**Background**

We rent and service reception equipment for hotel lobbies, bank branches and showrooms. Our customers want a human-shaped robot on wheels that waits by the door, greets visitors, answers on a screen and by voice, points the way and leads people there. We will place about 100 a year.

**Goals**

- Speak to standing and seated visitors: 1,300 to 1,600 mm tall, with a touch screen at least 280 mm wide at chest height.
- Raise either arm forward by at least 70 degrees. Turn the head at least 55 degrees and nod at least 10 degrees each way. The arms carry nothing.
- Lead visitors at 0.6 m/s or more.
- Work seven hours on one charge, from a 24 V battery.

**Constraints**

- It passes doors with 900 mm clear width, bevelled sills 10 mm high and ramps of 1:12.
- Mass at most 65 kg.
- Sites have magnetic guide tape with station markers, leading to our docks. A dock has two sprung contacts, 80 mm apart and 70 mm above the floor.
- The stop button halts it within 0.3 m on level floor. Without power it stays put on the ramp, yet staff can push it away with a flat battery.
- It notices people and downward steps in its way before it reaches them.
- A 60 N push at chest height must not turn it over, and the same push must not break any cover.
- An arm that meets a person presses with no more than 40 N at its tip.
- Indoor use, floors mopped daily. A technician reaches fuses and battery with the robot standing.
- Build cost at most €6,000, and at most €40,000 for all tooling.

The maker is a small robot builder with its own machining, welding, sheet work and assembly. Outside suppliers offer castings, mouldings, laminates, extrusions, printed parts, formed plastics, circuit boards and coating.

**Design reasoning**

**Staying upright, and still getting over a sill**

The robot is tall, light and stands among people, so the base comes first. I size loads at the 65 kg limit and expect about 59 kg. A 1:12 ramp then pulls with 65 × 9.81 / 12 = 53 N.

It has to turn on the spot in a lobby, so two driven wheels share an axle under the middle. With casters behind only, a push from the front corners would tip it over a short edge. I put a caster near each corner instead, 230 mm before and behind the axle and 190 mm to each side. Six wheels on an uneven floor mean that some must give. Sprung casters would let the figure sway at every gesture, so the casters are rigid and the drive wheels are sprung.

Each gearmotor hangs on a bent steel bracket that slides on two 12 mm ground posts in ball bushings, 11 mm up and 11 mm down. At the crest or foot of a ramp the wheel must move 210 × 250 / 460 / 12 = 9.5 mm, and a sill asks 10 mm. Two springs of 24 N plus the drive's own weight press each wheel down with about 93 N. At full droop that falls to about 81 N, so at a friction of 0.7 both wheels still pull 113 N.

The motors give 0.19 N m. Through 36:1 at 80 % that is 5.5 N m a wheel, or 133 N for both on 165 mm wheels. At 83 rpm the robot does 0.72 m/s. A spring brake of 0.1 N m on each motor's tail holds 0.1 × 36 / 0.8 / 0.0825 = 55 N, so 109 N together, twice the ramp's pull. The key's third position lifts the brakes, and a cam lever on each does so with a flat battery.

Sprung wheels take load off the casters: 579 − 186 = 393 N is left on them. Sideways, 393 × 0.17 / 1.18 = 57 N at the shoulder already lifts a pair. Wider casters would strike the skirt, which the door limits. So four nylon skids hang under the plate at nose, tail and flanks, 12 mm off the floor, and catch the lean. They clear the sill, and the 7.4 mm by which a ramp's foot rises under the nose.

**A mast inside a figure**

The covers could carry the load, but then they would need thick walls and close joints. I prefer a welded mast of four 20 × 20 × 1.5 mm steel tubes on a 140 mm square, with thin covers hung on it. A 60 N push at 1,182 mm gives 68 N m at its foot, or 68 / 0.14 / 2 = 243 N in a post of 108 mm², about 2 MPa. Between cross-members 390 mm apart each post also bends with 15 N × 195 mm = 2.9 N m, which adds 5 MPa. The tube is there for stiffness and weldable size. The mast stands on a 4 mm steel chassis plate. A bent 4 mm steel beam on top carries both shoulders, the neck, the screen and the stop button.

**Gestures that give way**

An arm weighs about 0.9 kg with its centre some 200 mm from the shoulder, so held out level it needs 1.8 N m. A directly geared motor would need a brake to hold it. A stepper with a 40:1 worm gives 0.4 × 40 × 0.5 = 8 N m and holds without power, but a visitor cannot push it back. So the arm flange runs on bronze bushes and is driven through a friction clutch: 1,300 N × 2 faces × 0.3 × 0.012 m is about 9 N m. With the arm's weight added, the tip presses with (9 + 1.8) / 0.476 = 23 N.

The shaft runs in two 6002 bearings 36 mm apart. Their worst load is a sideways push on the hanging arm's tip: 60 N × 476 / 36 = 790 N on each, against a static rating of about 2,800 N. The count of steps no longer fits the arm once the clutch has slipped, so a steel vane covers an inductive switch on one side of the rest pose only, and the controller always knows which way home lies. The neck uses the same vane.

The head pans on a hollow shaft in two 6004 bearings, driven by a stepper through 20 and 80 teeth: 0.4 × 4 × 0.9 = 1.4 N m at the peak. Head wires pass up its 13 mm bore. A shaft of 178 mm would leave only about 5 mm between head and collar at full nod. It is 203 mm long, which keeps about 28 mm free, and a finger needs 25 mm. A bus servo nods the head through a sprung horn that yields at 0.6 N m.

**Covers for a hundred robots a year**

Injection tools for covers up to 790 mm wide would use up the tooling money on the first few. Hand-laid glass fibre has cheap moulds, but six large halves a robot make 600 laminates a year, and the labour breaks the build cost. Vacuum-formed ABS needs one mould a cover. It asks for halves that part front from rear, 3 degrees of draft, and joints that forgive a millimetre: the body tucks into base and chest, and slots in the cross straps let the covers shift. Walls are 3.5 mm on the base, which meets feet, and 3 mm above.

The arms are closed hollow shapes, so they are rotationally moulded in PA6, each in one piece with no halves to bond. The many small blocks that join covers to each other and to the mast follow curved surfaces, and are printed in PA12. Flat and bent metal is laser-cut, since no press tool pays at this volume. Round pieces are turned.

**Power, senses and wiring**

A 24 V, 15 Ah pack would hold 360 Wh, and worn to 80 % it would last only 6 hours at 48 W. So the pack has 20 Ah, or 480 Wh, which is 10 hours when new. Its 260 × 68 × 132 mm ask for 206 Wh a litre, which pouch cells give with room to spare. It lies low on the chassis plate. Screen, Android host, camera, microphones, wheel drivers and sensors are bought; two boards of our own tie them together, one on the deck over the wheels and one behind the back hatch. The stop button opens both motor relays and drops the brakes.

Three front sonars, angled down, look across the skirt's width. Narrow floor sensors look ahead and behind for steps, and two more watch between the front casters. Those behind look only 0.25 m past the rear casters, so the controller allows no more than 0.5 m/s backwards, from which the robot stops in about 0.15 m. A tape sensor sits at each end, because the robot backs into its dock. The looms climb the mast's posts, and sensors in covers have inline plugs so that a cover comes away.

**Building and opening it**

Drives, casters and skids go on the plate first, then battery, mast, deck and control bay. Shoulders and neck are built on the beam at the bench and bolted on together. Then come the head, the inner looms, the front covers, the looms that reach into them, the rear covers and the arms. In service, four seam screws free the rear base cover and open the fuses and brake levers. Two more screws free the front one, behind which the battery lies.

**Check against the brief**

- Height: met, 1,470 mm. Door: met, 791 mm wide.
- Screen: met, in a 320 mm window.
- Arms: met, 80 degrees forward. Head: met, 65 degrees of turn and 15 of nod each way.
- Speed: met; the drive reaches 0.72 m/s, and the lower limit that stopping asks for must stay at 0.6 m/s or more. Ramp: met on a dry floor, with at least 113 N of grip against 53 N plus rolling drag; to be tested on a wet one.
- Sill: not shown yet. The wheels' travel suffices with 1 mm to spare, but from a standstill 113 N of grip lifts the front casters only up a bevel of about 30 degrees, as 393 / 2 × tan 30° = 113 N. The buyer must tell us the slope of the sills; steeper ones need a run-up, or casters of about 150 mm. Then to be tested. Square edges are harder.
- Running time: to be tested. By calculation a full new pack gives 10 hours, and one worn to 80 % still gives 480 × 0.8 / 48 = 8 hours, less the charge kept back for the brakes. The 48 W is an estimate, and must be measured before the pack is ordered.
- Mass: about 59 kg, from the pieces' volumes, the bought units' weights and some 1 kg of looms; to be weighed.
- Tape and dock: met, with a sensor at each end and contacts 80 mm apart and 70 mm up.
- Stopping: to be tested. Geared 36:1, the motors' rotors act like some 30 kg more, so 109 N on about 89 kg takes 0.21 m, plus some 0.07 m of delay. That margin is thin, and at the 65 kg limit the 0.3 m is used up. So the controller's top speed must come down toward 0.6 m/s, from which even 65 kg stop in about 0.22 m. At 59 kg, with the centre of gravity near 0.5 m, braking brings at most 55 N m against the 82 N m that keep the rear casters down.
- Holding on the ramp: met on a dry floor; to be tested on a wet one, where the braked wheels need a friction of 53 / 186 = 0.29. Pushing free: met with the key, as long as some charge is kept back for the brakes. With a fully flat battery it is missed for staff, since the levers lie behind the four screws of the rear base cover. A handle outside that cover must lift both brakes only while it is held, or a forgotten one would leave the robot loose on a ramp and the stop button without brakes; how it reaches the levers has to be worked out.
- Mopped floors: to be tested. The lowest electrical parts, the tape sensors, hang 22 mm up.
- 60 N push: to be tested. Casters lift from 57 N; leaning on its nose or tail skid it should stand just over 80 N, if the centre of gravity is no higher than 550 mm. The covers' strength is to be tested too.
- Arm force: 23 N by calculation; to be tested with the clutch as set.
- People and steps: to be tested ahead and behind, missed at the flanks. Nothing looks straight sideways and there is no bumper, so a foot beside the skirt goes unseen while the robot turns. The flanks reach 395 mm from the middle and the tail only 342 mm, so a turn swings them some 50 mm into the place of a foot close behind. Slow turns only soften the knock, so range sensors on both flanks must see steps beside them and feet all the way round to the tail, and stop the turn; their number and aim have to be worked out.
- Service: met, though changing the battery means taking off both base covers.
- Cost: not costed, neither the build against €6,000 nor the tooling against €40,000. Formed covers, laser-cut metal, printed blocks and bought drives serve it, but parts and moulds must be priced before release.

One more weak spot: under the head, the gap between the edge of its neck hole and the shaft closes from 39 mm to 15 mm at full nod. The yielding horn limits the pinch to 0.6 / 0.1 = 6 N but does not remove it. This stays open: the hole must widen until 25 mm remain at full nod, or a soft sleeve must close the gap.

The model below still lacks the outside brake handle, the flank sensors and the wider neck hole or its sleeve, and must have all three before its release.

design.py (build123d, millimetres) builds the pieces and their assembly, and ends with product, the parts list, where each made piece names the folder of its shop programs. Its other words: bodies: what moves as one, the first standing still; joins: how the copies of a body hold; joints: a tree, each at 0 in the pose drawn; holds_by: the pair that keeps a setting, or hand, or load; stops: copies that meet at the end of a range; couples: gears, screws, belts and cables; rolls: how it runs on the floor; springs: their two ends; order: each copy with the way it comes from, and how far; show: about six seconds of the product at work; along: threaded on before the wire is fixed; yearly: how many are made in a year; spec: the ratings, loads, sizes and flows of such a product; drives: what moves each axis; tools: tool points with their payload; unit: two parts of one bought reducer or screw; harnesses: wires and cables with their ends, holds and runs, cut to length. Part 1 of 4:

FILE: design.py
"""Humanoid reception robot: a sculpted figure on a two-wheeled base, with a chest screen, swinging arms and a pan-tilt head."""

import functools
import math
from bisect import bisect
from itertools import accumulate

from build123d import *


# ---------------------------------------------------------------- sizes: shells
WALL, ARM_WALL = 3, 4
WALLS = {"base": 3.5, "body": WALL, "chest": WALL}
DRAFT = 3
SEAM = 0.4  # half the gap between a front and a rear shell
SKIRT_Z, KNEE_Z, BELT_Z, COLLAR_Z = 35, 520, 1014, 1268
BODY_FROM, BODY_TO = 514, 1022  # the body shells tuck into the chest, and with 2 mm of room or more into the base
SHOULDER_X, SHOULDER_Z, SHOULDER_GAP = 240, 1182, 1.5
GROOVE_WIDTH, GROOVE_ROOT = 36, 8
CREST_Z, CREST_FALL = 1260, 5.5  # the shoulders fall away from their seam, for draft
# Guide rows: z, half width, depth in front, depth behind, fullness, groove between the legs, rise of the row toward the flanks
SKIN_ROWS = {
    "base": [(20, 383, 331, 331, 2.1, 0, 0), (50, 393, 341, 341, 2.1, 0, 0), (85, 396, 343, 343, 2.1, 0, 0), (122, 386, 336, 336, 2.1, 0, 0), (155, 365, 310, 314, 2.1, 0, 0),
             (190, 337, 254, 276, 2.2, 0, 0), (228, 299, 213, 240, 2.4, 0, 0), (270, 281, 181, 204, 2.7, 0, 0), (320, 277, 157, 174, 3.1, 0, 0), (370, 275, 153, 162, 3.3, 36, 0),
             (425, 272, 153, 158, 3.3, 44, 0), (470, 269, 153, 156, 3.3, 44, 0), (500, 266, 152, 154, 3.3, 44, 0), (515, 256, 144, 146, 3.3, 44, 0), (530, 238, 127, 129, 3.3, 44, 0)],
    "thighs": [(500, 240, 127, 129, 3.3, 45, 0), (525, 241, 129, 130, 3.3, 45, 0), (560, 252, 149, 143, 3.3, 48, 10), (602, 259, 157, 149, 3.2, 50, 32), (645, 256, 159, 151, 3, 44, 57),
               (677, 237, 153, 149, 2.8, 4, 80)],
    "hips": [(689, 240, 161, 155, 2.8, 0, 80), (735, 234, 167, 154, 2.7, 0, 68), (795, 215, 170, 151, 2.7, 0, 48), (855, 176, 162, 142, 2.9, 0, 26), (912, 155, 147, 132, 3.2, 0, 8),
             (975, 155, 144, 131, 3.6, 0, 0), (1035, 155, 144, 131, 3.9, 0, 0)],
    "chest": [(998, 153, 147, 134, 3.9, 0, 0), (1022, 163, 149, 136, 3.9, 0, 0), (1058, 184, 154, 138, 3.6, 0, 0), (1088, 210, 155, 140, 2.9, 0, 0), (1110, 244, 154, 140, 2.2, 0, 0),
              (1145, 266, 148, 140, 2.1, 0, 0), (1182, 283, 139, 137, 2.2, 0, 0), (1220, 270, 129, 130, 2.2, 0, 0), (1245, 254, 124, 124, 2.1, 0, 0), (1257, 240, 123, 123, 2, 0, 0),
              (1260, 190, 122, 122, 2, 0, 0), (1261, 150, 122, 122, 2, 0, 0), (1262, 124, 122, 122, 2, 0, 0), (1284, 121, 122, 122, 2, 0, 0), (1303, 121, 122, 122, 2, 0, 0)],
}
SKIN_STRETCHES = {"base": ["base"], "body": ["thighs", "hips"], "chest": ["chest"]}  # a V-shaped crease lies between thighs and hips
SKIN_TURNS = [-4, 0, 6, 13, 21, 29, 37, 45, 53, 60, 67, 73, 78, 82, 85, 87.5]
SKIN_TURNS = [*SKIN_TURNS, 90, *(180 - turn for turn in SKIN_TURNS[::-1])]
SKIN_STEPS = {"base": 40, "thighs": 14, "hips": 20, "chest": 54}

SCREEN_W, SCREEN_H, SCREEN_LEAN = 320, 150, 20
SCREEN = Plane((0, -168, 1162), x_dir=(1, 0, 0), z_dir=(0, -math.cos(math.radians(SCREEN_LEAN)), math.sin(math.radians(SCREEN_LEAN))))
RIM, CHIN_RIM, CHIN_SLOPE, SURROUND_DEPTH, SURROUND_CORNER, SURROUND_EDGE = 13, 28, 35, 130, 14, 7
CHIN = Plane(SCREEN.location * Pos(0, -SCREEN_H / 2 - RIM) * Rot(90 + SCREEN_LEAN - CHIN_SLOPE, 0, 0))  # the bevel under the screen
PRESENCE, PRESENCE_D = CHIN.location * Pos(0, -15), 8  # it sees a visitor
WINDOW_CORNER = 4
BAY_FACE, BAY_W, BAY_H, BAY_CORNER = Plane((0, 164, 743), x_dir=(-1, 0, 0), z_dir=(0, 1, 0)), 206, 392, 24  # raised seat of the hatch
OPENING_W, OPENING_H, OPENING_CORNER, HATCH_LAP = 154, 346, 10, 16
HATCH_SCREW_X, HATCH_SCREW_PITCH = 86, 140

HEAD_Z, EAR_X, EAR_R, EAR_T = 1372, 186, 39, 17
EAR_COLLAR, NECK_HOLE, NECK_HOLE_Z = 18, 104, 1273  # at full tilt the hole's edge stays 15 mm from the shaft
# Guide rows: x, half depth, height above the tilt axis, height below it, fullness
HEAD_ROWS = [(30, 124, 95, 91, 2.6), (80, 115, 89, 85, 2.3), (122, 96, 77, 73, 2.1), (151, 70, 60, 61, 2.1), (162, 48, 45, 47, 2), (190, 42, 42, 42, 2)]
CROWN_RISE, CROWN_A, CROWN_B, BROW_Z = 3.5, 94, 58, 1396
VISOR_Z, LOBE_X, LOBE_A, LOBE_B, BRIDGE_H = 1361, 65, 45, 27, 15
VISOR_T, VISOR_LAP, SOUND_HOLE = 1.6, 6, 2  # it is bonded behind its window
PINHOLE_Z, PINHOLE_D = 1333, 6

ARM_X = SHOULDER_X + SHOULDER_GAP
# Guide rows: inner x and z, outer x and z, y of the middle, half depth
UPPER_ARM_ROWS = [(236, 1109, 236, 1254, 0, 77), (241, 1110, 268, 1252, 0, 69), (246, 1107, 305, 1244, 0, 64), (250, 1103, 338, 1210, 0, 60), (253, 1096, 350, 1160, 0, 56), (254, 1082, 344, 1110, -2, 52),
                  (255, 1042, 339, 1058, -5, 49), (256, 992, 334, 1004, -9, 45), (255, 940, 332, 950, -14, 41)]
FOREARM_ROWS = [(257, 962, 331, 962, -12, 39), (251, 938, 339, 938, -20, 48), (240, 905, 360, 905, -35, 63), (235, 855, 373, 855, -58, 70), (248, 805, 376, 805, -80, 64), (272, 762, 367, 762, -97, 48),
                (296, 733, 358, 733, -107, 31), (312, 721, 348, 721, -111, 18), (326, 719, 336, 719, -112, 5)]
CAP, CAP_R, CAP_HEIGHT = Pos(328, 0, 1196) * Rot(0, 52, 180), 55, 22
HOSE_D, HOSE_Y, HOSE_ROOT_X, HOSE_TOP_Z, HOSE_FOOT_Z = 15, -8, 326, 1132, 920
KNOB_Y, KNOB_Z, KNOB_X, KNOB_R = -32, 262, 319, 25
GRILLE_Z, GRILLE_A, GRILLE_B, GRILLE_HOLE = 249, 80, 46, 6
GRILLE_RINGS = (1, 7, 14, 20, 26)
SONAR_Z, SONAR_D, SONAR_BEZEL = 313, 18, (23, 2)
SONAR_DEPTH, SONAR_HOLE, REAR_SONAR_Z, PRESENCE_DEPTH = 16, 26.5, 75, 9
SONAR, RANGER = [(SONAR_D, -SONAR_DEPTH, 0), (SONAR_BEZEL[0], 0, SONAR_BEZEL[1])], [(PRESENCE_D, -PRESENCE_DEPTH, 0), (PRESENCE_D + 4, 0, 1)]
# A stop from 0.72 m/s takes 0.28 m. That far ahead of the skirt, the three front sonars overlap across its whole width and down to the floor
SONAR_DIP, CORNER_SONAR_TURN, CORNER_SONAR_AT = 12, 10, (297, KNOB_Y - 20.5, KNOB_Z - 1)
# The step sensors meet the floor outside the casters' tracks, 0.35 m before the front ones and 0.25 m behind the rear ones
STEP_DIP, FRONT_STEP_AT, REAR_STEP_X, REAR_STEP_Z = 25, (301, KNOB_Y - 12, KNOB_Z - 18), 175, 82
KNOB_POCKET, KNOB_POCKET_AT, KNOB_HOLE = 26, (311, KNOB_Y + 6, KNOB_Z - 3), 22  # way of the leads
MIC_Z, MIC_PITCH, MIC_HOLE = 996, 25, 7
GLUE_LINE = 0.1
SEAM_BLOCK_HALF, SEAM_SCREW_Y = 26, 14
ANCHOR_X, ANCHOR_LEAD_IN, ANCHOR_BUSH = 211, 4, (4, 10, 12)  # the chest passes between the uprights with 2 mm a side, and hangs there on pegs in rubber bushes
# Blocks that lap the side seams: shell, stretch and row of the screw, and the block's x and z limits
SEAM_BLOCKS = {"Heel block": ("base", "base", 72, 338, 400, 40, 82), "Knee block": ("base", "base", 450, 252, 300, 438, 462), "Thigh block": ("body", "thighs", 585, 236, 300, 596, 620),
               "Waist block": ("body", "hips", 985, 138, 200, 973, 997), "Rib block": ("chest", "chest", 1045, 154, 220, 1034, 1060), "Shoulder block": ("chest", "chest", 1259, 172, ANCHOR_X, 1230, 1270)}
FORK_X, FORK_W, FORK_REACH, FORK_JAW, FORK_PLAY = 84, 32, 10, 5, 0.5  # the skirt blocks are forks that slide onto the edge of the chassis plate
HEEL_SCREW, HEEL_FLOOR = (351, 16), 6
CAP_SEAT_X, CAP_INSERT_X = 346, 343.6
SPEAKER_DEPTH, SPEAKER_SCREWS = 17, (150, 104)  # 5 x 7 inch speaker
MIC_BOARD_Y = -130

# ---------------------------------------------------------------- sizes: chassis
HANDS, ENDS = {"left": 1, "right": -1}, {"front": -1, "rear": 1}
CLEAR = {3: 3.4, 4: 4.5, 5: 5.5, 6: 6.6, 8: 9}  # clearance holes
PITCH = {3: 0.5, 4: 0.7, 5: 0.8, 6: 1, 8: 1.25, 12: 1.75}
INSERT_LENGTH = {4: 8, 5: 10}
EDGE, PRESS = 0.5, 0.02  # lead-in on turned pieces; interference of an N7 bearing seat
LIGHT_PRESS, DOWEL_PRESS = 0.01, 0.03  # interference of an M7 seat for a small flanged bearing, and of a dowel in aluminium
END_THREAD, VENT_D, CLINCH_HOLE = 14, 3.2, 5.4
PLATE_Z, PLATE_T, PLATE_HALF_DEPTH, PLATE_RADII = 36, 4, 313, (430, 290)
PLATE_TOP, PLATE_CENTRE_Y = PLATE_Z + PLATE_T, PLATE_RADII[0] - PLATE_HALF_DEPTH
WHEEL_D, WHEEL_W, TRACK, RIM_D, WHEEL_WEB = 165, 45, 420, 125, 6
AXLE_Z, WHEEL_PLAY, WHEEL_WAY_OFF = WHEEL_D / 2, 7.5, 40  # the wheel slides out from under the deck, and lifts out
GEARHEAD_X, GEARHEAD_SIDE, GEARHEAD_LENGTH, GEARHEAD_OFFSET, GEARHEAD_PCD, GEARHEAD_PILOT = 160, 80, 55, 15, 94, 34  # 80 mm frame gearhead
WHEEL_MOTOR_LENGTH, AXLE_D, AXLE_KEY, PILOT_HOLE = 70, 15, (5, 25), GEARHEAD_PILOT + 0.5
BRAKE_D, BRAKE_LENGTH, BRAKE_LEVER, BRAKE_THROW = 58, 24, (70, 12, 3), 60  # spring brake on the motor's tail; its cam lever stays where it is put
HUB_X, HUB_PCD, HUB_KEYWAY = 170, 52, AXLE_D / 2 + 2.3
HUB = [(32, 0, 24), (70, 24, 32), (30, 32, 36)]  # diameter, from, to
HUB_BORE = [(AXLE_D, 0, HUB[-1][2])]
BRACKET_HALF, WING_Z, WING_HALF, WING_TIP_X, WHEEL_NOTCH = 45, 51, 131, 233, (183, 82)  # the motor bracket has a wing before and behind the wheel
CASTER_AT, CASTER_H, CASTER_D, CASTER_TRAIL, CASTER_PLATE_T, CASTER_HOLES, CASTER_WELL = (190, 230), 85, 63, 20, 2.5, 46, 114
BRIDGE_LEG_X, BRIDGE_HALF, BRIDGE_W, BRIDGE_T, BRIDGE_SCREWS, BRIDGE_TURN, BRIDGE_CORNER = 61, 93, 60, 3, (164, 22), 30, 12
# The robot stands on four rigid casters, which swivel 4 mm inside the skirt; y of each place points outward
CASTERS = {f"{end} {side}": Pos(hand * CASTER_AT[0], way * CASTER_AT[1]) * Rot(0, 0, 90 - way * (90 + hand * BRIDGE_TURN)) for end, way in ENDS.items() for side, hand in HANDS.items()}
# Between the casters, skids at nose, tail and flanks catch the robot if it is shoved. They ride clear of sills and ramps
SKID_D, SKID_GAP, SKIDS = 24, 12, [*((0, way * 299) for way in ENDS.values()), *((hand * 328, 0) for hand in HANDS.values())]
# The drive wheels are sprung; their travel keeps them on the floor over a bevelled 10 mm sill, and at both ends of a 1:12 ramp
GUIDE_AT, GUIDE_D, GUIDE_DROP, GUIDE_LIFT, GUIDE_CAP = (TRACK / 2, 108), 12, WING_Z - PLATE_TOP, 11, (CLEAR[6], 30, 3)
GUIDES = {side: [(hand * GUIDE_AT[0], way * GUIDE_AT[1]) for way in ENDS.values()] for side, hand in HANDS.items()}
LINEAR_BEARING, LINEAR_PCD, LINEAR_SEAT = [(42, 0, 6), (21, 6, 57)], 32, 2  # LMF12LUU
SPRING_Z, GUIDE_TOP = WING_Z + PLATE_T + LINEAR_BEARING[0][2], WING_Z + PLATE_T + LINEAR_BEARING[1][2] + GUIDE_LIFT
GUIDE_POST = [(GUIDE_D, 0, GUIDE_TOP - PLATE_TOP)]
SPRING_D, SPRING_WIRE, SPRING_COILS, SPRING_FREE, SPRING_FITTED = 27, 1.8, 12, 105, GUIDE_TOP - SPRING_Z  # 24 N each; a wheel presses with 93 N, and slips before it can lift a caster
BATTERY, BATTERY_Y, TRAY_T, TRAY_HALF, TRAY_SIDE, TRAY_SCREW_X, BAND_W = (260, 68, 132), -130, 1.5, 157, (256, 24), 149, 30
PAD_T, PAD_SQUEEZE, LINER_T, LINER_SQUEEZE = 8, 2.5, 5, 1.5  # the foam takes up 2 mm more or less in each size of the pack
TRAY_LINER, STRAP_LINER, LINER_Z = (TRAY_SIDE[0], 24), (100, 34), 16
LINER_GAP, BATTERY_Z, STRAP_RISE = LINER_T - LINER_SQUEEZE, PLATE_TOP + TRAY_T + PAD_T, BATTERY[2] + 2 * PAD_T - PAD_SQUEEZE
TAPE_SENSOR, TAPE_Y, TAPE_SCREW_X, TAPE_GROMMET_Y = (160, 26, 14), 245, 70, 190  # one leads when it drives, the other when it backs into its dock
DROP_SENSORS = [(hand * 88, -277) for hand in HANDS.values()]  # they watch the floor between the front casters
DOCK_X, DOCK_Y, DOCK_Z, DOCK_BLOCK_W, DOCK_BLOCK_T, DOCK_SCREW_PITCH = 40, 291, 70, 24, 16, 35
DOCK_CONTACT = [(12, -24, -15), (9.2, -15, -12), (11.9, -12, 0), (16, 0, 48)]  # the dock's own contacts are sprung
DECK_Z, DECK_T = 180, 3
DECK_TOP = DECK_Z + DECK_T
DECK_OUTLINE = [(104, 94), (104, -84), (225, -84), (225, 135), (145, 212)]  # the left half
PILLARS = [(hand * x, y) for hand in (1, -1) for x, y in ((125, -70), (135, 110), (100, 190))]
PILLAR = [(12, 0, DECK_Z - PLATE_TOP)]
DRIVER_X, DRIVER_Y, DRIVER_SCREW_PITCH = 190, -22, 104
GROMMET_HOLE = 22
CHASSIS_BOARD, CHASSIS_BOARD_Y, BOARD_T, BOARD_INSET, STANDOFF, STANDOFF_D = (170, 100), 152, 1.6, 5, 10, 4.2

# ---------------------------------------------------------------- sizes: frame and control bay
TUBE, TUBE_WALL, TUBE_CORNER, POST_AT = 20, 1.5, 2, 70
BAR, FOOT_SCREW_X, BEAM_SCREW_X = (184, 36, 6), 35, 42
BEAM_Z, BEAM_T, BRACKET_T = 1125, 4, 3
BEAM_TOP = BEAM_Z + BEAM_T
POST_LENGTH, RUNG_LENGTH, RUNG_LEVELS = BEAM_Z - PLATE_TOP - 2 * BAR[2], 2 * POST_AT - TUBE, (400, 790)
STRAP, STRAP_SCREW_X, STRAP_SLOT = (150, 24, 4), 42, 9.5  # the slots let a shell be set 2 mm up or down
STRAP_FACE = POST_AT + TUBE / 2 + STRAP[2]
MOUNTS = {"Thigh mount": ("body", 542), "Waist mount": ("body", 966), "Chest mount": ("chest", 1042)}
REAR_STRAPS = (638, 926)
BAY_T, BAY_HALF, BAY_BOTTOM, BAY_TOP, PANEL_Y, PANEL_TOP = 2, 74, 566, 938, 158, 624
SWITCH_AT, SOCKET_AT = (32, PANEL_Y, 600), (-30, PANEL_Y, 600)
BAY_BOARDS = {"Host": ((140, 100), 704), "Amplifier": ((70, 34), 781), "Body board": ((140, 104), 860)}  # size, height of the middle
BOARD_Y = STRAP_FACE + STANDOFF
MONITOR, MONITOR_GAP, VESA, VESA_RISE = (SCREEN_W + 6, SCREEN_H + 6, 16), WALL + 0.8, (100, 50), 41  # VESA MIS-D, 100 x 50
STOP_Y, STOP_Z, STOP_HOLE, BUTTON_HOLE = 128, 1182, 44, 22.3  # 22 mm control units

# ---------------------------------------------------------------- sizes: shoulders
SHOULDER_RANGE = (-20, 80)
UPRIGHT_X, UPRIGHT_HALF, BEAM_HALF, BEAM_FLANGE, BEAM_FLANGE_X, ANCHOR_Z = 213, 56, 96, 24, 140, 1241
SHOULDER_BEARING = (15, 32, 9, 20.4)  # 6002: bore, outside, width, outside of the inner ring
SHOULDER_HOUSING = [(68, 0, 10), (44, 10, 40), (68, 40, 50)]
SHOULDER_HOUSING_BORE = [(27, 0, 4.9), (SHOULDER_BEARING[1], 4.9, 50)]
HOUSING_X = UPRIGHT_X - SHOULDER_HOUSING[-1][2]
WORM_BOX_W, WORM_CENTRES, WORM_PCD, WORM_FLANGE, WORM_BORE, WORM_KEY = 44, 25, 55, 45, 11, (4, 30)  # size 025 worm gearbox
WORM_SCREWS = [(0, -WORM_PCD / 2), (WORM_PCD / 2, 0), (0, WORM_PCD / 2)]  # it has none on the side of its worm
SHAFT_X, SHAFT_KEY_AT, CLUTCH_KEY, CLUTCH_KEYS_AT = 120, 21, (4, 10), (105, 150.5)
CLUTCH_BORE = 12
SHOULDER_SHAFT = [(WORM_BORE - 0.03, 0, 47), (15.01, 47, 57), (19, 57, 84), (15.01, 84, 94), (14.9, 94, 98), (CLUTCH_BORE - 0.03, 98, 157), (9.2, 157, 160), (12, 160, 178)]
CLUTCH_X, CLUTCH_D, CLUTCH_T, LINING_T, DISC_SPRING_H = SHAFT_X + SHOULDER_SHAFT[5][1], 32, 14, 1.5, 1.4  # the disc spring is 1.95 free, and presses with 1.3 kN
CLUTCH_PLATE, CLUTCH_KEYWAY = [(CLUTCH_D, 0, CLUTCH_T)], CLUTCH_BORE / 2 + 1.8
SHAFT_KEYS = [(WORM_BORE / 2, SHAFT_KEY_AT, WORM_KEY), *((CLUTCH_BORE / 2, z, CLUTCH_KEY) for z in CLUTCH_KEYS_AT)]
FLANGE_BUSH = (CLUTCH_BORE, 16, 12)  # ISO 2795: bore, outside, length
ARM_FLANGE = [(100, 0, 8), (33.8, 8, 30)]
ARM_FLANGE_BORE = [(FLANGE_BUSH[1], 0, ARM_FLANGE[-1][2])]
FLANGE_X, ARM_PCD, ARM_PIN = ARM_X - ARM_FLANGE[0][2], 45, (6, 16)
STOP_R, STOP_PIN, BUMPER, STOP_PLATE_T = 42, (10, 22), (10, 3), 10
STOP_LEAD = sum(SHOULDER_RANGE) / 2  # the stop pin stands at the top in mid range
STOP_TURN, STOP_FACE = (SHOULDER_RANGE[1] - SHOULDER_RANGE[0]) / 2, STOP_PIN[0] / 2 + BUMPER[1]
SENSING_GAP, SENSOR_PASS = 1.2, 9
# A home vane covers its switch on one side of the rest pose and not on the other, so the switch tells the way home
VANE_RADII, VANE_SPAN, VANE_T, VANE_SCREW_TURNS, VANE_TURN = (36, 50), 104, 2, (80, 96), 90

# ---------------------------------------------------------------- sizes: neck
PAN_RANGE, TILT_RANGE = 65, 15
STEPPER_SIDE, STEPPER_LENGTH, STEPPER_HOLES, STEPPER_PILOT = 42, 48, 31, 22  # NEMA 17
NECK_BEARING = (20, 42, 12, 27)  # 6004
NECK_HOUSING, NECK_PCD = [(72, 0, 7), (50, 7, 72)], 61
NECK_HOUSING_BORE = [(NECK_BEARING[1], 0, 56), (NECK_BEARING[1] - PRESS, 56, 68.1), (36, 68.1, 72)]
NECK_TOP, DISH_Z, DISH_R, DISH_RISE, DISH_CORNER, DISH_T = BEAM_TOP + NECK_HOUSING[-1][2], 1220, 117, 8, 16, 2
NECK_SPACER, NECK_SPACER_BORE = [(25, 0, 44)], [(20.5, 0, 44)]
MODULE, GEAR_TEETH, PINION_TEETH, BACKLASH, GEAR_Z = 1.5, 80, 20, 0.08, 1105
PAN_CENTRES = MODULE * (GEAR_TEETH + PINION_TEETH) / 2
PAN_GEAR, PAN_GEAR_BORE = [(MODULE * (GEAR_TEETH + 2), 0, 9), (38, 9, 19), (26, 19, 24)], [(20, 0, 24)]
PINION, PINION_BORE, SET_SCREW_Z = [(MODULE * (PINION_TEETH + 2), 0, 10), (16, 10, 19)], [(5, 0, 19)], 14.5
NECK_SHAFT = [(19.97, 0, 23), (20.01, 23, 92), (26, 92, 193), (44, 193, 200), (19.8, 200, 203)]  # z = 0 under the gear
NECK_SHAFT_BORE = [(13, 0, NECK_SHAFT[-1][2])]
PAN_PIN_R, PAN_PIN = 45, (8, 24)  # stop pin
HUB_SCREW_TURN, DOG_HOLE, ACCESS_HOLE = 25, 5.1, 9
YOKE_Z, YOKE_X, YOKE_HALF, YOKE_T, YOKE_PCD = GEAR_Z + NECK_SHAFT[3][2], 48, 22, 3, 35
SERVO_BODY, SERVO_OFFSET, SERVO_HOLES, SERVO_EAR_T, HORN_X, HORN_PCD = (40, 20), 10, (48, 10), 2.5, 74, 14  # standard servo
SPLINE = (5.9, 11.5, 15.5)  # 25 teeth: diameter, from, to
TILT_BEARING = (6, 19, 6, 10.2)  # F626
TILT_SPACER, TILT_SPACER_BORE = [(10, 0, HORN_X - YOKE_X - 1.5)], [(6.2, 0, HORN_X - YOKE_X - 1.5)]
FRAME_T, FRAME_Y = 3, -80
FACE_MOUNTS = {"Brow mount": [(-45, 1413), (45, 1413)], "Chin mount": [(0, 1318)]}
FACE_SCREWS = [at for screws in FACE_MOUNTS.values() for at in screws]
CAMERA_SCREW_X, CAMERA_POST = 30, 5

# ---------------------------------------------------------------- sizes: sockets of bought units (x, y, length, width, height)
HOST_SOCKETS = {"power": (-62, 32, 6, 8, 7), "serial": (-62, 16, 5, 8, 6), "audio": (-62, 0, 5, 6, 6), "display": (60, 24, 7, 24, 5), "touch": (62, 0, 5, 14, 6),
                "camera": (62, -16, 5, 10, 6), "microphone": (62, -31, 5, 10, 6)}
AMPLIFIER_SOCKETS = {"power": (-20, 9, 8, 6, 7), "audio": (-20, -9, 6, 5, 6), "speaker": (20, 0, 6, 8, 7)}
DRIVER_SOCKETS = {"power": (-10, 36, 9, 9, 4), "control": (10, 36, 15, 6, 4), "phases": (-10, -36, 13, 9, 4), "halls": (10, -36, 15, 6, 4)}
MONITOR_SOCKETS, USB_SOCKET = {"display": (-90, -10, 24, 7, 5), "touch": (-75, -45, 14, 5, 5), "power": (-102, -45, 8, 6, 7)}, (0, 0, 10, 5, 6)
DRIVER, SPEAKER_TAG = (54, 90, 20), (0, 44, 22)

CUT = Mode.SUBTRACT


# ---------------------------------------------------------------- features
def slab(x0, x1, y0, y1, z0, z1, mode=Mode.ADD):
    """A box between these faces."""
    with Locations((x0, y0, z0)):
        Box(x1 - x0, y1 - y0, z1 - z0, align=Align.MIN, mode=mode)


def rods(places, d, z0, z1, mode=Mode.ADD):
    """A cylinder from z0 to z1 at each place."""
    with Locations(*places):
        with Locations((0, 0, (z0 + z1) / 2)):
            Cylinder(d / 2, z1 - z0, mode=mode)


def rod(d, z0, z1, mode=Mode.ADD):
    rods([(0, 0)], d, z0, z1, mode)


def holes(places, d):
    with Locations(*places):
        Circle(d / 2, mode=CUT)


def aim(at, way):
    """The place at a point whose z points that way."""
    return Plane(origin=at, z_dir=way).location


def looking(at, turn, dip):
    """The place of a sensor that is turned from straight ahead toward x, and dipped toward the floor."""
    return Pos(at) * Rot(0, 0, turn) * Rot(90 + dip, 0, 0)


def sensor_seat(place, steps):
    """The bore for a round sensor, and the recess for its bezel."""
    rods([place], steps[0][0] + 0.2, steps[0][1] - 8, 0, CUT)
    rods([place], steps[1][0] + 0.5, 0, 20, CUT)


def corners(width, height, x=0, y=0):
    return [(x + i * width / 2, y + k * height / 2) for i in (-1, 1) for k in (-1, 1)]


def polar(radius, turn):
    return radius * math.cos(math.radians(turn)), radius * math.sin(math.radians(turn))


def circle_of(pcd, start=45, x=0):
    return [(x + polar(pcd / 2, start + 90 * k)[0], polar(pcd / 2, start + 90 * k)[1]) for k in range(4)]


def both(x, *rest):
    return [(x, *rest), (-x, *rest)]


def board_holes(size, x=0, y=0):
    """At the corners, and midway along a long board."""
    spots = corners(size[0] - 2 * BOARD_INSET, size[1] - 2 * BOARD_INSET, x, y)
    return spots + [(x, level) for _, level in spots[:2] if size[0] > 100]


def sideways(hand, z, x=0):
    """The place on a lateral axis at height z, x from the middle: its z points outward and its x up."""
    return Plane((hand * x, 0, z), x_dir=(0, 0, 1), z_dir=(hand, 0, 0)).location


def rearward(x, y, z):
    """The place whose z points to the back and whose y points up."""
    return Plane((x, y, z), x_dir=(-1, 0, 0), z_dir=(0, 1, 0)).location


def contour(steps, way=1):
    """Radius and z along turned steps, outside (way 1) or in a bore (way -1), with a lead-in on each edge that stands out."""
    points = []
    for k, (d, z0, z1) in enumerate(steps):
        before, after = (not 0 <= n < len(steps) or way * (d - steps[n][0]) > 4 * EDGE for n in (k - 1, k + 1))
        points += [(d / 2 - way * EDGE, z0), (d / 2, z0 + EDGE)] if before else [(d / 2, z0)]
        points += [(d / 2, z1 - EDGE), (d / 2 - way * EDGE, z1)] if after else [(d / 2, z1)]
    return points


def half_section(outside, bore=None):
    inside = contour(bore, -1) if bore else [(0, outside[0][1]), (0, outside[-1][2])]
    with BuildSketch(Plane.XZ) as section:
        Polygon(*contour(outside), *inside[::-1], align=None)
    return section.sketch


def bent_section(plane, line, thickness):
    """The section of bent sheet about its middle line; the inside radius is one thickness."""
    with BuildSketch(plane) as section:
        with BuildLine():
            FilletPolyline(*line, radius=1.5 * thickness)
        trace(line_width=thickness)
    return section.sketch


def top_hat(leg_x, half, height, thickness):
    """The section of a bridge that stands on z = 0, with that height under it."""
    low, high = thickness / 2, height + thickness / 2
    return bent_section(Plane.XZ, [(-half, low), (-leg_x, low), (-leg_x, high), (leg_x, high), (leg_x, low), (half, low)], thickness)


def tooth_gaps(teeth):
    """The gaps of an involute gear of 20 degrees; a tooth points along x."""
    pitch = MODULE * teeth / 2
    base, root, tip = pitch * math.cos(math.radians(20)), pitch - 1.25 * MODULE, pitch + 1.2 * MODULE
    involute = lambda r: math.tan(math.acos(min(base / r, 1))) - math.acos(min(base / r, 1))
    half = lambda r: math.degrees((math.pi * MODULE / 2 + BACKLASH) / (2 * pitch) + involute(r) - involute(pitch))
    low = max(base, root)
    radii = [low + (tip - low) * (k / 5) ** 1.5 for k in range(6)]
    with BuildSketch() as gap:
        with BuildLine():
            for way in (1, -1):
                Spline(*[polar(r, way * half(r)) for r in radii])
            floor = [polar(root, half(root)), polar(root, -half(root))] if root < base else []
            Polyline(polar(low, half(low)), *floor, polar(low, -half(low)))
            Line(polar(tip, half(tip)), polar(tip, -half(tip)))
        make_face()
    with BuildSketch() as gaps:
        with PolarLocations(0, teeth, 180 / teeth):
            add(gap.sketch)
    return gaps.sketch


# ---------------------------------------------------------------- sculpted surfaces
def blend(rows, u):
    """The row at u (0 to 1) on the fair curve that the guide rows steer."""
    beyond = lambda a, b: [2 * p - q for p, q in zip(a, b)]
    guides = [beyond(rows[0], rows[1]), *rows, beyond(rows[-1], rows[-2])]
    k = min(max(int(u * (len(rows) - 1)), 0), len(rows) - 2)
    t = u * (len(rows) - 1) - k
    weights = ((1 - t) ** 3, 3 * t**3 - 6 * t * t + 4, 3 * t * (1 + t - t * t) + 1, t**3)
    return [sum(w * v for w, v in zip(weights, column)) / 6 for column in zip(*guides[k : k + 4])]


def stations(rows, count, columns=3):
    """Values of u at even steps along the outline."""
    fine = [blend(rows, k / 2000)[:columns] for k in range(2001)]
    run = [0, *accumulate(math.dist(a, b) for a, b in zip(fine, fine[1:]))]
    return [0, *(bisect(run, run[-1] * k / count) / 2000 for k in range(1, count)), 1]


def solve(rising, goal, low, high):
    for _ in range(40):
        low, high = ((low + high) / 2, high) if rising((low + high) / 2) < goal else (low, (low + high) / 2)
    return low


def oval(turn, fullness):
    """A point of the unit oval: fullness 2 is a circle, 4 a cushion."""
    c, s = math.cos(math.radians(turn)), math.sin(math.radians(turn))
    reach = (abs(c) ** fullness + abs(s) ** fullness) ** (-1 / fullness)
    return reach * c, reach * s


def normal_of(surface, u, turn):
    return (surface(u, turn + 0.1) - surface(u, turn - 0.1)).cross(surface(u + 0.001, turn) - surface(u - 0.001, turn)).normalized()


def skin_surface(stretch, side):
    """The front (side -1) or rear (side 1) half of base, thighs, hips or chest."""

    def surface(u, turn):
        z, half, front, back, fullness, groove, rise = blend(SKIN_ROWS[stretch], u)
        depth, (across, out) = front if side < 0 else back, oval(turn, fullness)
        x = side * (half - math.tan(math.radians(DRAFT)) * depth * out * (1 - out)) * across
        aside = math.hypot(x, GROOVE_ROOT) - GROOVE_ROOT
        valley = groove * math.exp(-aside / GROOVE_WIDTH) * (side < 0)
        fall = CREST_FALL * out * math.exp(-(((z - CREST_Z) / 14) ** 2))
        return Vector(x, side * (depth - valley) * out, z - fall + rise * aside / (half - GROOVE_ROOT))

    return surface


def sewn(stretches):
    """The solid that lofts through these runs of sections enclose; the first and the last section are flat."""
    sides = [face for sections in stretches for face in Shell.make_loft(sections).faces()]
    return Solid(Shell([*sides, Face(stretches[0][0]), Face(stretches[-1][-1])]))


def mitre(side, edge, turn, out):
    """How the wall's thickness runs at the lower (0) or upper (1) edge of the ledge between thighs and hips."""
    ledge = lambda u, turn: skin_surface("thighs", side)(1, turn) * (1 - u) + skin_surface("hips", side)(0, turn) * u
    other = normal_of(ledge, edge, turn)
    return (out + other) / (1 + out.dot(other))


@functools.cache
def skin(name, side, inset=0):
    """Half of base, body or chest as a solid, inset from its outer face."""
    stretches = []
    for stretch in SKIN_STRETCHES[name]:
        surface, sections = skin_surface(stretch, side), []
        for u in stations(SKIN_ROWS[stretch], SKIN_STEPS[stretch]):
            points = [surface(u, turn) - normal_of(surface, u, turn) * inset for turn in SKIN_TURNS]
            if u in (0, 1) and blend(SKIN_ROWS[stretch], u)[6] > 1:
                points = [surface(u, turn) - mitre(side, 1 - u, turn, normal_of(surface, u, turn)) * inset for turn in SKIN_TURNS]
            elif u in (0, 1):
                points = [Vector(p.X, p.Y, points[0].Z) for p in points]
            sections.append(Wire([Edge.make_spline(points, parameters=SKIN_TURNS), Edge.make_line(points[-1], points[0])]))
        stretches += [[stretches[-1][-1], sections[0]], sections] if stretches else [sections]
    return sewn(stretches)


@functools.cache
def on_skin(stretch, side, z, x=None, y=None, hand=1):
    """The plane that touches the outer face in the row at height z, and at x, or at y on the flank of that hand."""
    surface = skin_surface(stretch, side)
    u = solve(lambda u: blend(SKIN_ROWS[stretch], u)[0], z, 0, 1)
    if x is None:
        turn = solve(lambda turn: abs(surface(u, turn).Y), abs(y), 0, 60)
        turn = turn if hand == side else 180 - turn
    else:
        turn = solve(lambda turn: -side * surface(u, turn).X, -side * x, 0, 180)
    out = normal_of(surface, u, turn)
    return Plane(surface(u, turn), x_dir=Vector(0, 0, 1).cross(out), z_dir=out)


def tube(surface, places, inset, count=16, breaks=()):
    """A solid through closed sections, inset from their surface. A sharp bend is lofted in stretches, from break to break."""
    sections, turns = [], [360 * k / count for k in range(count)]
    ends = [0, *breaks, len(places) - 1]
    for number, u in enumerate(places):
        points = [surface(u, turn) - normal_of(surface, u, turn) * inset for turn in turns]
        if number in ends:
            middle, square = sum(points, Vector()) / count, (surface(u, 0) - surface(u, 180)).cross(surface(u, 90) - surface(u, 270)).normalized()
            points = [p - square * (p - middle).dot(square) for p in points]
        way = lambda k: ((points[k + 1] - points[k - 1]) * 8 - points[k + 2] + points[k - 2]) / 12
        steps = list(range(count // 4 + 1))
        sections.append(Wire([Edge.make_spline([points[k + i] for i in steps], [way(k), way(k + steps[-1])], parameters=steps, scale=False) for k in range(count // 8 - count, 0, count // 4)]))
    return sewn([sections[a : b + 1] for a, b in zip(ends, ends[1:])])


HEAD_GUIDES = [*((-row[0], *row[1:]) for row in HEAD_ROWS[::-1]), *HEAD_ROWS]


def head_surface(u, turn):
    x, depth, above, below, fullness = blend(HEAD_GUIDES, u)
    down, back = oval(turn, fullness)
    down *= 1 - math.tan(math.radians(DRAFT)) * depth / above * (math.hypot(back, 0.02) - 0.02) * (1 - abs(back))
    point = Vector(x, depth * back, down * down * (above - below) / 2 - down * (above + below) / 2)
    from_crown = math.hypot(x / CROWN_A, (HEAD_Z + point.Z - BROW_Z) / CROWN_B - 1) - 1
    return Vector(0, 0, HEAD_Z) + point + point.normalized() * CROWN_RISE * (1 - math.tanh(7 * from_crown)) / 2


@functools.cache
def head(inset=0):
    return tube(head_surface, stations(HEAD_GUIDES, 52), inset, 88)


def limb_surface(rows):
    def surface(u, turn):
        x0, z0, x1, z1, y, depth = blend(rows, u)
        inward, back = oval(turn, 2)
        return Vector((x0 + x1 + (x0 - x1) * inward) / 2, y + depth * back, (z0 + z1 + (z0 - z1) * inward) / 2)

    return surface


@functools.cache
def upper_arm(inset=0):
    return tube(limb_surface(UPPER_ARM_ROWS), stations(UPPER_ARM_ROWS, 28, 4), inset, breaks=(10,))


@functools.cache
def forearm(inset=0):
    return tube(limb_surface(FOREARM_ROWS), stations(FOREARM_ROWS, 32, 4), inset)


def raised(face, width, height, corner, depth, inset, bevel=None):
    """A flat-topped rise of a shell, with a round edge. Its sides run back along y and widen, for draft."""
    top = face.offset(-inset).location * Pos(0, inset * face.z_dir.Z / abs(face.z_dir.Y))
    flare, outward = abs(depth) * math.tan(math.radians(DRAFT + 1)), Axis(face.origin, face.z_dir)
    with BuildPart() as rise:
        with BuildSketch(Plane(top)):
            RectangleRounded(width - 2 * inset, height - 2 * inset, corner - inset)
        with BuildSketch(Plane(Pos(0, depth, 0) * top)):
            RectangleRounded(width + 2 * (flare - inset), height + 2 * (flare - inset), corner + flare - inset)
        loft(ruled=True)
        if bevel:
            split(bisect_by=bevel.offset(-inset), keep=Keep.BOTTOM)
            fillet(rise.faces().sort_by(outward)[-1].edges().sort_by(Axis.Z)[0], SURROUND_EDGE + 2 - inset)
        fillet(rise.faces().sort_by(outward)[-1].edges().sort_by(Axis.Z)[-1], SURROUND_EDGE - inset)  # it runs on all round
    return rise.part


def surround(inset=0):
    face = Plane(SCREEN.location * Pos(0, (RIM - CHIN_RIM) / 2))
    return raised(face, SCREEN_W + 2 * RIM, SCREEN_H + RIM + CHIN_RIM, SURROUND_CORNER, SURROUND_DEPTH, inset, CHIN)


def hatch_seat(inset=0):
    return raised(BAY_FACE, BAY_W, BAY_H, BAY_CORNER, -70, inset)


def blank_shell(name, side, z0, z1, half_width=500, rise=None):
    """A formed half shell, trimmed at its seam and at both ends."""
    with BuildPart() as shell:
        add(skin(name, side))
        if rise:
            add(rise())
        slab(-half_width, half_width, *sorted((side * SEAM, side * 500)), z0, z1, Mode.INTERSECT)
        add(skin(name, side, WALLS[name]), mode=CUT)
        if rise:
            add(rise(WALL), mode=CUT)
    return shell.part


def visor_outline():
    with BuildSketch(Plane.XZ) as outline:
        with Locations((-LOBE_X, VISOR_Z), (LOBE_X, VISOR_Z)):
            Ellipse(LOBE_A, LOBE_B)
        with Locations((0, VISOR_Z)):
            Rectangle(2 * LOBE_X, BRIDGE_H)
        fillet(outline.vertices().filter_by(lambda v: abs(v.X) < LOBE_X - LOBE_A / 2), 22)
    return outline.sketch


def grille_holes():
    spots = [polar(ring / (len(GRILLE_RINGS) - 1), 90 + 360 * k / count) for ring, count in enumerate(GRILLE_RINGS) for k in range(count)]
    return [on_skin("base", -1, GRILLE_Z + GRILLE_B * up, GRILLE_A * across).location for across, up in spots]


def sonar_face():
    """The front sonar's hole runs level through the sloping shell."""
    return aim(on_skin("base", -1, SONAR_Z, 0).origin, (0, -1, 0))


def front_sonar_seat():
    return looking(sonar_face().position, 0, SONAR_DIP) * Pos(0, 0.5, -SONAR_BEZEL[1])


def corner_sonar_seat(hand):
    return looking((hand * CORNER_SONAR_AT[0], *CORNER_SONAR_AT[1:]), hand * CORNER_SONAR_TURN, SONAR_DIP)


def front_step_seat(hand):
    return looking((hand * FRONT_STEP_AT[0], *FRONT_STEP_AT[1:]), 0, STEP_DIP)


def rear_step_hole(hand):
    """It slants through the shell."""
    face = on_skin("base", 1, REAR_STEP_Z, hand * REAR_STEP_X)
    return looking(face.origin, math.degrees(math.atan2(face.z_dir.X, -face.z_dir.Y)), STEP_DIP)


def rear_step_seat(hand):
    """The lower edge of the bezel stops on the shell."""
    return rear_step_hole(hand) * Pos(0, 0, RANGER[1][0] / 2 * math.tan(math.radians(STEP_DIP)) + 3 * GLUE_LINE)


def rear_sonar_seat():
    return on_skin("base", 1, REAR_SONAR_Z, 0).location


def speaker_seat():
    return on_skin("base", -1, GRILLE_Z, 0).offset(-SPEAKER_DEPTH).location * Rot(0, 180, 0)


def knob_holes():
    return [on_skin("base", -1, KNOB_POCKET_AT[2], y=KNOB_POCKET_AT[1], hand=hand).location for hand in (1, -1)]


def microphone_holes():
    return [on_skin("hips", -1, MIC_Z, k * MIC_PITCH).location for k in (-1, 0, 1)]


def seam_screw(block, hand):
    return on_skin(SEAM_BLOCKS[block][1], 1, SEAM_BLOCKS[block][2], y=SEAM_SCREW_Y, hand=hand).location


def seam_holes(shell):
    return [seam_screw(block, hand) for block in SEAM_BLOCKS if SEAM_BLOCKS[block][0] == shell for hand in (1, -1)]


def dock_holes():
    return [aim(on_skin("base", 1, DOCK_Z, hand * DOCK_X).origin, (0, 1, 0)) for hand in (1, -1)]


def drilled(shell):
    """The holes of each shell: places and diameter."""
    return {"base front": lambda: [(grille_holes(), GRILLE_HOLE), (knob_holes(), KNOB_HOLE)],
            "base rear": lambda: [(seam_holes("base"), CLEAR[4]), (dock_holes(), DOCK_CONTACT[-1][0] + 3), ([rear_sonar_seat()], SONAR_D + 0.2),
                                  ([rear_step_hole(hand) for hand in HANDS.values()], PRESENCE_D + 0.2)],
            "body front": lambda: [(microphone_holes(), MIC_HOLE)],
            "body rear": lambda: [(seam_holes("body") + hatch_screws(), CLEAR[4])],
            "chest front": lambda: [([PRESENCE], PRESENCE_D + 0.2)],
            "chest rear": lambda: [(seam_holes("chest"), CLEAR[4])]}[shell]()


def drill_shell(shell):
    for places, d in drilled(shell):
        rods(places, d, -3 * WALL, 2 * WALL, CUT)


def hatch_screws():
    return [BAY_FACE.location * Pos(x, k * HATCH_SCREW_PITCH) for x in (-HATCH_SCREW_X, HATCH_SCREW_X) for k in (-1, 0, 1)]


def make_base_front():
    with BuildPart() as shell:
        add(blank_shell("base", -1, SKIRT_Z, KNEE_Z))
        rods([sonar_face()], SONAR_HOLE, -30, 30, CUT)
        drill_shell("base front")
    return shell.part


def make_base_rear():
    with BuildPart() as shell:
        add(blank_shell("base", 1, SKIRT_Z, KNEE_Z))
        drill_shell("base rear")
    return shell.part


def make_body_front():
    with BuildPart() as shell:
        add(blank_shell("body", -1, BODY_FROM, BODY_TO))
        drill_shell("body front")
    return shell.part


def make_body_rear():
    with BuildPart() as shell:
        add(blank_shell("body", 1, BODY_FROM, BODY_TO, rise=hatch_seat))
        with BuildSketch(BAY_FACE):
            RectangleRounded(OPENING_W, OPENING_H, OPENING_CORNER)
        extrude(amount=2 * WALL, both=True, mode=CUT)
        drill_shell("body rear")
    return shell.part


def make_chest_front():
    with BuildPart() as shell:
        add(blank_shell("chest", -1, BELT_Z, COLLAR_Z, SHOULDER_X, surround))
        with BuildSketch(Plane(rearward(*SCREEN.origin))):
            RectangleRounded(SCREEN_W, SCREEN_H * math.cos(math.radians(SCREEN_LEAN)), WINDOW_CORNER)
        extrude(amount=32, both=True, mode=CUT)
        drill_shell("chest front")
    return shell.part


def make_chest_rear():
    with BuildPart() as shell:
        add(blank_shell("chest", 1, BELT_Z, COLLAR_Z, SHOULDER_X))
        rods([rearward(0, STOP_Y, STOP_Z)], STOP_HOLE, -10, 30, CUT)
        drill_shell("chest rear")
    return shell.part


def make_hatch():
    with BuildPart() as hatch:
        with BuildSketch():
            RectangleRounded(OPENING_W + 2 * HATCH_LAP + 4, OPENING_H + 2 * HATCH_LAP - 2, HATCH_LAP)
            with Locations((0, SWITCH_AT[2] - BAY_FACE.origin.Z)):
                RectangleRounded(112, 40, 8, mode=CUT)  # window for key switch and charging socket
            with Locations((0, -75), (0, 135)), GridLocations(62, 10, 2, 5):
                SlotOverall(52, 4, mode=CUT)  # air comes in at the foot of the host and leaves at the stepper drivers
            with GridLocations(2 * HATCH_SCREW_X, HATCH_SCREW_PITCH, 2, 3):
                Circle(CLEAR[4] / 2, mode=CUT)
        extrude(amount=WALL)
    return hatch.part


def make_nut_strip():
    with BuildPart() as strip:
        with BuildSketch():
            RectangleRounded(15, 2 * HATCH_SCREW_PITCH + 20, 3)
            holes([(0, k * HATCH_SCREW_PITCH) for k in (-1, 0, 1)], 4)
        extrude(amount=PLATE_T)
    return strip.part


# ---------------------------------------------------------------- blocks bonded into the shells
# A bonding jig holds each block by its screw holes and the shell by its trimmed edges; the adhesive fills what the forming leaves between them.
def glue_face(shell):
    return skin(shell, -1, WALLS[shell] + GLUE_LINE)


def insert_holes(places, size):
    rods(places, size + 1, -INSERT_LENGTH[size] - 2, 2, CUT)


def seam_insert(block, hand):
    return seam_screw(block, hand) * Pos(0, 0, -WALLS[SEAM_BLOCKS[block][0]] - 2 * GLUE_LINE)


def seam_block(name):
    """One half is bonded to the front shell; the rear shell is screwed to the other. It fits either flank."""
    shell, _, _, x0, x1, z0, z1 = SEAM_BLOCKS[name]
    with BuildPart() as block:
        slab(x0, x1, -SEAM_BLOCK_HALF, 0, z0, z1)
        add(glue_face(shell), mode=Mode.INTERSECT)
        mirror(about=Plane.XZ)
        insert_holes([seam_insert(name, 1), Rot(0, 0, 180) * seam_insert(name, -1)], 4)
    return block.part


def make_heel_block():
    with BuildPart() as block:
        add(seam_block("Heel block"))
        slab(300, 374, -50, 50, PLATE_TOP + 15, 100, CUT)
        screws = [(HEEL_SCREW[0], way * HEEL_SCREW[1]) for way in ENDS.values()]  # the one behind the seam is used, from above
        rods(screws, CLEAR[6], PLATE_TOP, PLATE_TOP + HEEL_FLOOR, CUT)
        rods(screws, 13, PLATE_TOP + HEEL_FLOOR, 100, CUT)
    return block.part


def make_knee_block():
    return seam_block("Knee block")


def make_thigh_block():
    return seam_block("Thigh block")


def make_waist_block():
    return seam_block("Waist block")


def make_rib_block():
    return seam_block("Rib block")


def make_shoulder_block():
    with BuildPart() as block:
        add(seam_block("Shoulder block"))
        with BuildSketch(Plane.XY.offset(ANCHOR_Z)):
            with Locations(*((ANCHOR_X, way * SEAM_BLOCK_HALF) for way in ENDS.values())):
                RegularPolygon(ANCHOR_LEAD_IN, 4)
        extrude(amount=30, both=True, mode=CUT)
        rods([sideways(1, ANCHOR_Z, ANCHOR_X)], ANCHOR_BUSH[1] + GLUE_LINE, -ANCHOR_BUSH[2], 0, CUT)
    return block.part


@functools.cache
def make_left_skirt_block():
    with BuildPart() as block:
        with BuildSketch(Plane.YZ):
            tip, root, low = FORK_REACH - PLATE_HALF_DEPTH, -PLATE_HALF_DEPTH - 2, PLATE_Z - FORK_PLAY
            Polygon((-400, SKIRT_Z), (root - 12, SKIRT_Z), (root - 6, low - FORK_JAW), (tip, low - FORK_JAW), (tip, low - 2), (tip - 4, low), (root, low), (root, PLATE_TOP), (tip - 4, PLATE_TOP),
                    (tip, PLATE_TOP + 2), (tip, PLATE_TOP + 2 * FORK_JAW), (root - 12, PLATE_TOP + 32), (-400, PLATE_TOP + 32), align=None)
        revolve(axis=Axis((0, PLATE_CENTRE_Y, 0), (0, 0, 1)), revolution_arc=30)
        slab(FORK_X - FORK_W / 2, FORK_X + FORK_W / 2, -400, 0, 0, 100, Mode.INTERSECT)
        add(glue_face("base"), mode=Mode.INTERSECT)
    return block.part


def mirrored(piece):
    with BuildPart() as other:
        add(piece)
        mirror(about=Plane.YZ, mode=Mode.REPLACE)
    return other.part


def make_right_skirt_block():
    return mirrored(make_left_skirt_block())


def mount_inserts(name):
    return [rearward(x, -STRAP_FACE, MOUNTS[name][1]) for x in (STRAP_SCREW_X, -STRAP_SCREW_X)]


def shell_mount(name):
    """Two legs bonded to a front shell, and a bar that is screwed to the frame."""
    shell, z = MOUNTS[name]
    with BuildPart() as mount:
        slab(-STRAP_SCREW_X, STRAP_SCREW_X, -STRAP_FACE - 6, -STRAP_FACE, z - 11, z + 11)
        for x in (-STRAP_SCREW_X, STRAP_SCREW_X):
            slab(x - 12, x + 12, -200, -STRAP_FACE, z - 11, z + 11)
        add(glue_face(shell), mode=Mode.INTERSECT)
        insert_holes(mount_inserts(name), 5)
    return mount.part


def make_thigh_mount():
    return shell_mount("Thigh mount")


def make_waist_mount():
    return shell_mount("Waist mount")


def make_chest_mount():
    return shell_mount("Chest mount")


def speaker_outline(plane):
    with BuildSketch(plane) as outline:
        Ellipse(94, 69)
        for x, y in corners(*SPEAKER_SCREWS):
            with Locations((0.92 * x, 0.92 * y)):
                SlotOverall(30, 14, rotation=math.degrees(math.atan2(y, x)))
    return outline.sketch

def make_speaker_ring():
    seat = speaker_seat()
    with BuildPart() as ring:
        extrude(speaker_outline(Plane(seat)), -40)
        with BuildSketch(Plane(seat)):
            Ellipse(86, 64)
        extrude(amount=-40, mode=CUT)
        rods([front_sonar_seat()], SONAR_HOLE + 3, -SONAR_DEPTH - 4, 12)  # the boss that aims the sonar
        add(glue_face("base"), mode=Mode.INTERSECT)
        rods([sonar_face()], SONAR_HOLE - 0.5, -SONAR_DEPTH + 4, 2)
        rods([front_sonar_seat()], SONAR_HOLE + 1, 0, 20, CUT)
        sensor_seat(front_sonar_seat(), SONAR)
        rods([seat * Pos(*at) for at in corners(*SPEAKER_SCREWS)], 2.7, -10, 0, CUT)
    return ring.part


def make_microphone_holder():
    with BuildPart() as holder:
        slab(-MIC_PITCH - 10, MIC_PITCH + 10, -160, MIC_BOARD_Y, MIC_Z - 8, MIC_Z + 8)
        add(glue_face("body"), mode=Mode.INTERSECT)
        rods([rearward(k * MIC_PITCH, MIC_BOARD_Y, MIC_Z) for k in (-1, 0, 1)], MIC_HOLE, -20, 0, CUT)
        rods([rearward(*at) for at in both(MIC_PITCH / 2, MIC_BOARD_Y, MIC_Z)], 2.7, -20, 0, CUT)
    return holder.part


@functools.cache
def make_left_ankle_knob():
    axis = aim((KNOB_X, KNOB_Y, KNOB_Z), (1, 0, 0))
    with BuildPart() as knob:
        rods([axis], 2 * KNOB_R, -55, 0)
        fillet(knob.faces().sort_by(Axis.X)[-1].edges(), 13)
        add(skin("base", -1, -GLUE_LINE), mode=CUT)
        rods([aim(KNOB_POCKET_AT, (1, 0, 0))], KNOB_POCKET, -60, 0, CUT)
        sensor_seat(corner_sonar_seat(1), SONAR)
        sensor_seat(front_step_seat(1), RANGER)
    return knob.part


def make_right_ankle_knob():
    return mirrored(make_left_ankle_knob())


# ---------------------------------------------------------------- head
def head_half(side):
    with BuildPart() as shell:
        add(head())
        slab(-EAR_X, EAR_X, *sorted((side * SEAM, side * 200)), 0, 2000, Mode.INTERSECT)
        add(head(WALL), mode=CUT)
        rod(NECK_HOLE, NECK_HOLE_Z, YOKE_Z, CUT)
    return shell.part


def head_screw(hand, side=1):
    """Where the back of the head is screwed to an ear's collar."""
    u, turn = solve(lambda u: blend(HEAD_GUIDES, u)[0], hand * (EAR_X - EAR_COLLAR / 2), 0, 1), 90 * side
    return aim(head_surface(u, turn), normal_of(head_surface, u, turn))


def head_insert(hand, side=1):
    return head_screw(hand, side) * Pos(0, 0, -WALL - 3 * GLUE_LINE)


def make_face_shell():
    with BuildPart() as face:
        add(head_half(-1))
        extrude(visor_outline(), 200, mode=CUT)
        rods([rearward(0, 0, PINHOLE_Z)], PINHOLE_D, -200, 0, CUT)
    return face.part


def make_head_cover():
    """The back of the head."""
    with BuildPart() as cover:
        add(head_half(1))
        rods([head_screw(1), head_screw(-1)], CLEAR[4], -2 * WALL, WALL, CUT)
    return cover.part


def make_visor():
    half_width, half_height = LOBE_X + LOBE_A + VISOR_LAP, LOBE_B + VISOR_LAP
    with BuildPart() as visor:
        slab(-half_width, half_width, -200, 0, VISOR_Z - half_height, VISOR_Z + half_height)
        add(head(WALL + GLUE_LINE), mode=Mode.INTERSECT)
        add(head(WALL + GLUE_LINE + VISOR_T), mode=CUT)
        rods([rearward(0, 0, PINHOLE_Z)], SOUND_HOLE, -200, 0, CUT)
    return visor.part


def make_ear():
    """The cap shows; its collar lines the end of the head and joins both halves. It fits either side."""
    axis = sideways(1, HEAD_Z, EAR_X)
    with BuildPart() as ear:
        rods([axis], 4 * EAR_R, -EAR_COLLAR, 0)
        add(head(WALL + GLUE_LINE), mode=Mode.INTERSECT)
        rods([axis], 2 * EAR_R, 0, EAR_T)
        fillet(ear.edges().sort_by(Axis.X)[-1], 11)
        rods([axis], 2 * EAR_R - 16, 0, EAR_T - WALL, CUT)
        with BuildSketch(Plane(axis)):
            Circle(EAR_R - WALL)
            Rectangle(2 * EAR_R, 2 * EAR_R - 21, mode=Mode.INTERSECT)
        extrude(amount=-EAR_COLLAR, mode=CUT)
        insert_holes([head_insert(1, side) for side in (1, -1)], 4)
    return ear.part


def face_mount(screws):
    """Legs bonded into the face, and a bar that is screwed to the head frame."""
    (left, z), (right, _) = screws[0], screws[-1]
    with BuildPart() as mount:
        slab(left - 9, right + 9, FRAME_Y - 5, FRAME_Y, z - 7, z + 7)
        for x, _ in screws:
            slab(x - 9, x + 9, -200, FRAME_Y, z - 7, z + 7)
        add(head(WALL + GLUE_LINE), mode=Mode.INTERSECT)
        insert_holes([rearward(x, FRAME_Y, z) for x, _ in screws], 4)
    return mount.part


def make_brow_mount():
    return face_mount(FACE_MOUNTS["Brow mount"])


def make_chin_mount():
    return face_mount(FACE_MOUNTS["Chin mount"])


@functools.cache
def arm_form(inset=0):
    with BuildPart() as arm:
        add(upper_arm(inset))
        slab(ARM_X + inset, 400, -100, 100, 0, 1300, Mode.INTERSECT)  # the shoulder seam
        fillet(arm.faces().filter_by(Plane.YZ).edges(), 6 - inset)
        add(forearm(inset))
    return arm.part


def arm_holes():
    """Places, diameter and depth along x: the flange's pilot, dowel and screws, the driver's ways and the insert for the cap that hides them, and the seats of the hose."""
    root, outside = sideways(1, SHOULDER_Z, ARM_X), sideways(1, SHOULDER_Z, HOSE_ROOT_X - 20)
    screws = [Pos(*at) for at in circle_of(ARM_PCD, 45 + STOP_LEAD)]
    return [([root], ARM_FLANGE[1][0] + 0.2, ARM_WALL), ([root * Pos(*polar(-STOP_R, STOP_LEAD))], ARM_PIN[0] + 0.2, ARM_WALL),
            ([root * at for at in screws], CLEAR[5], ARM_WALL), ([outside * at for at in screws], 12, 50),
            ([sideways(1, SHOULDER_Z, CAP_SEAT_X - 15)], 4, 15), ([aim((HOSE_ROOT_X, HOSE_Y, z), (1, 0, 0)) for z in (HOSE_TOP_Z, HOSE_FOOT_Z)], HOSE_D + 0.3, 40)]


@functools.cache
def make_left_arm():
    with BuildPart() as arm:
        add(arm_form())
        add(arm_form(ARM_WALL), mode=CUT)
        for places, d, depth in arm_holes():
            rods(places, d, 0, depth, CUT)
    return arm.part


def make_right_arm():
    return mirrored(make_left_arm())


def lens_section(inset):
    with BuildSketch(Plane.XZ) as section:
        Ellipse(CAP_R - inset, CAP_HEIGHT - inset)
        split(bisect_by=Plane.YZ)
    return section.sketch


def make_shoulder_cap():
    seat = CAP.inverse() * sideways(1, SHOULDER_Z, CAP_SEAT_X)
    with BuildPart() as room:
        revolve(lens_section(WALL))
        rods([seat], 13, -40, 30, CUT)
    with BuildPart() as cap:
        revolve(lens_section(0))
        add(room.part, mode=CUT)
        with Locations(CAP.inverse()):
            add(upper_arm(-0.25), mode=CUT)
        rods([seat], CLEAR[3], -20, 0, CUT)
        rods([seat], 6.5, 0, 30, CUT)
    return cap.part
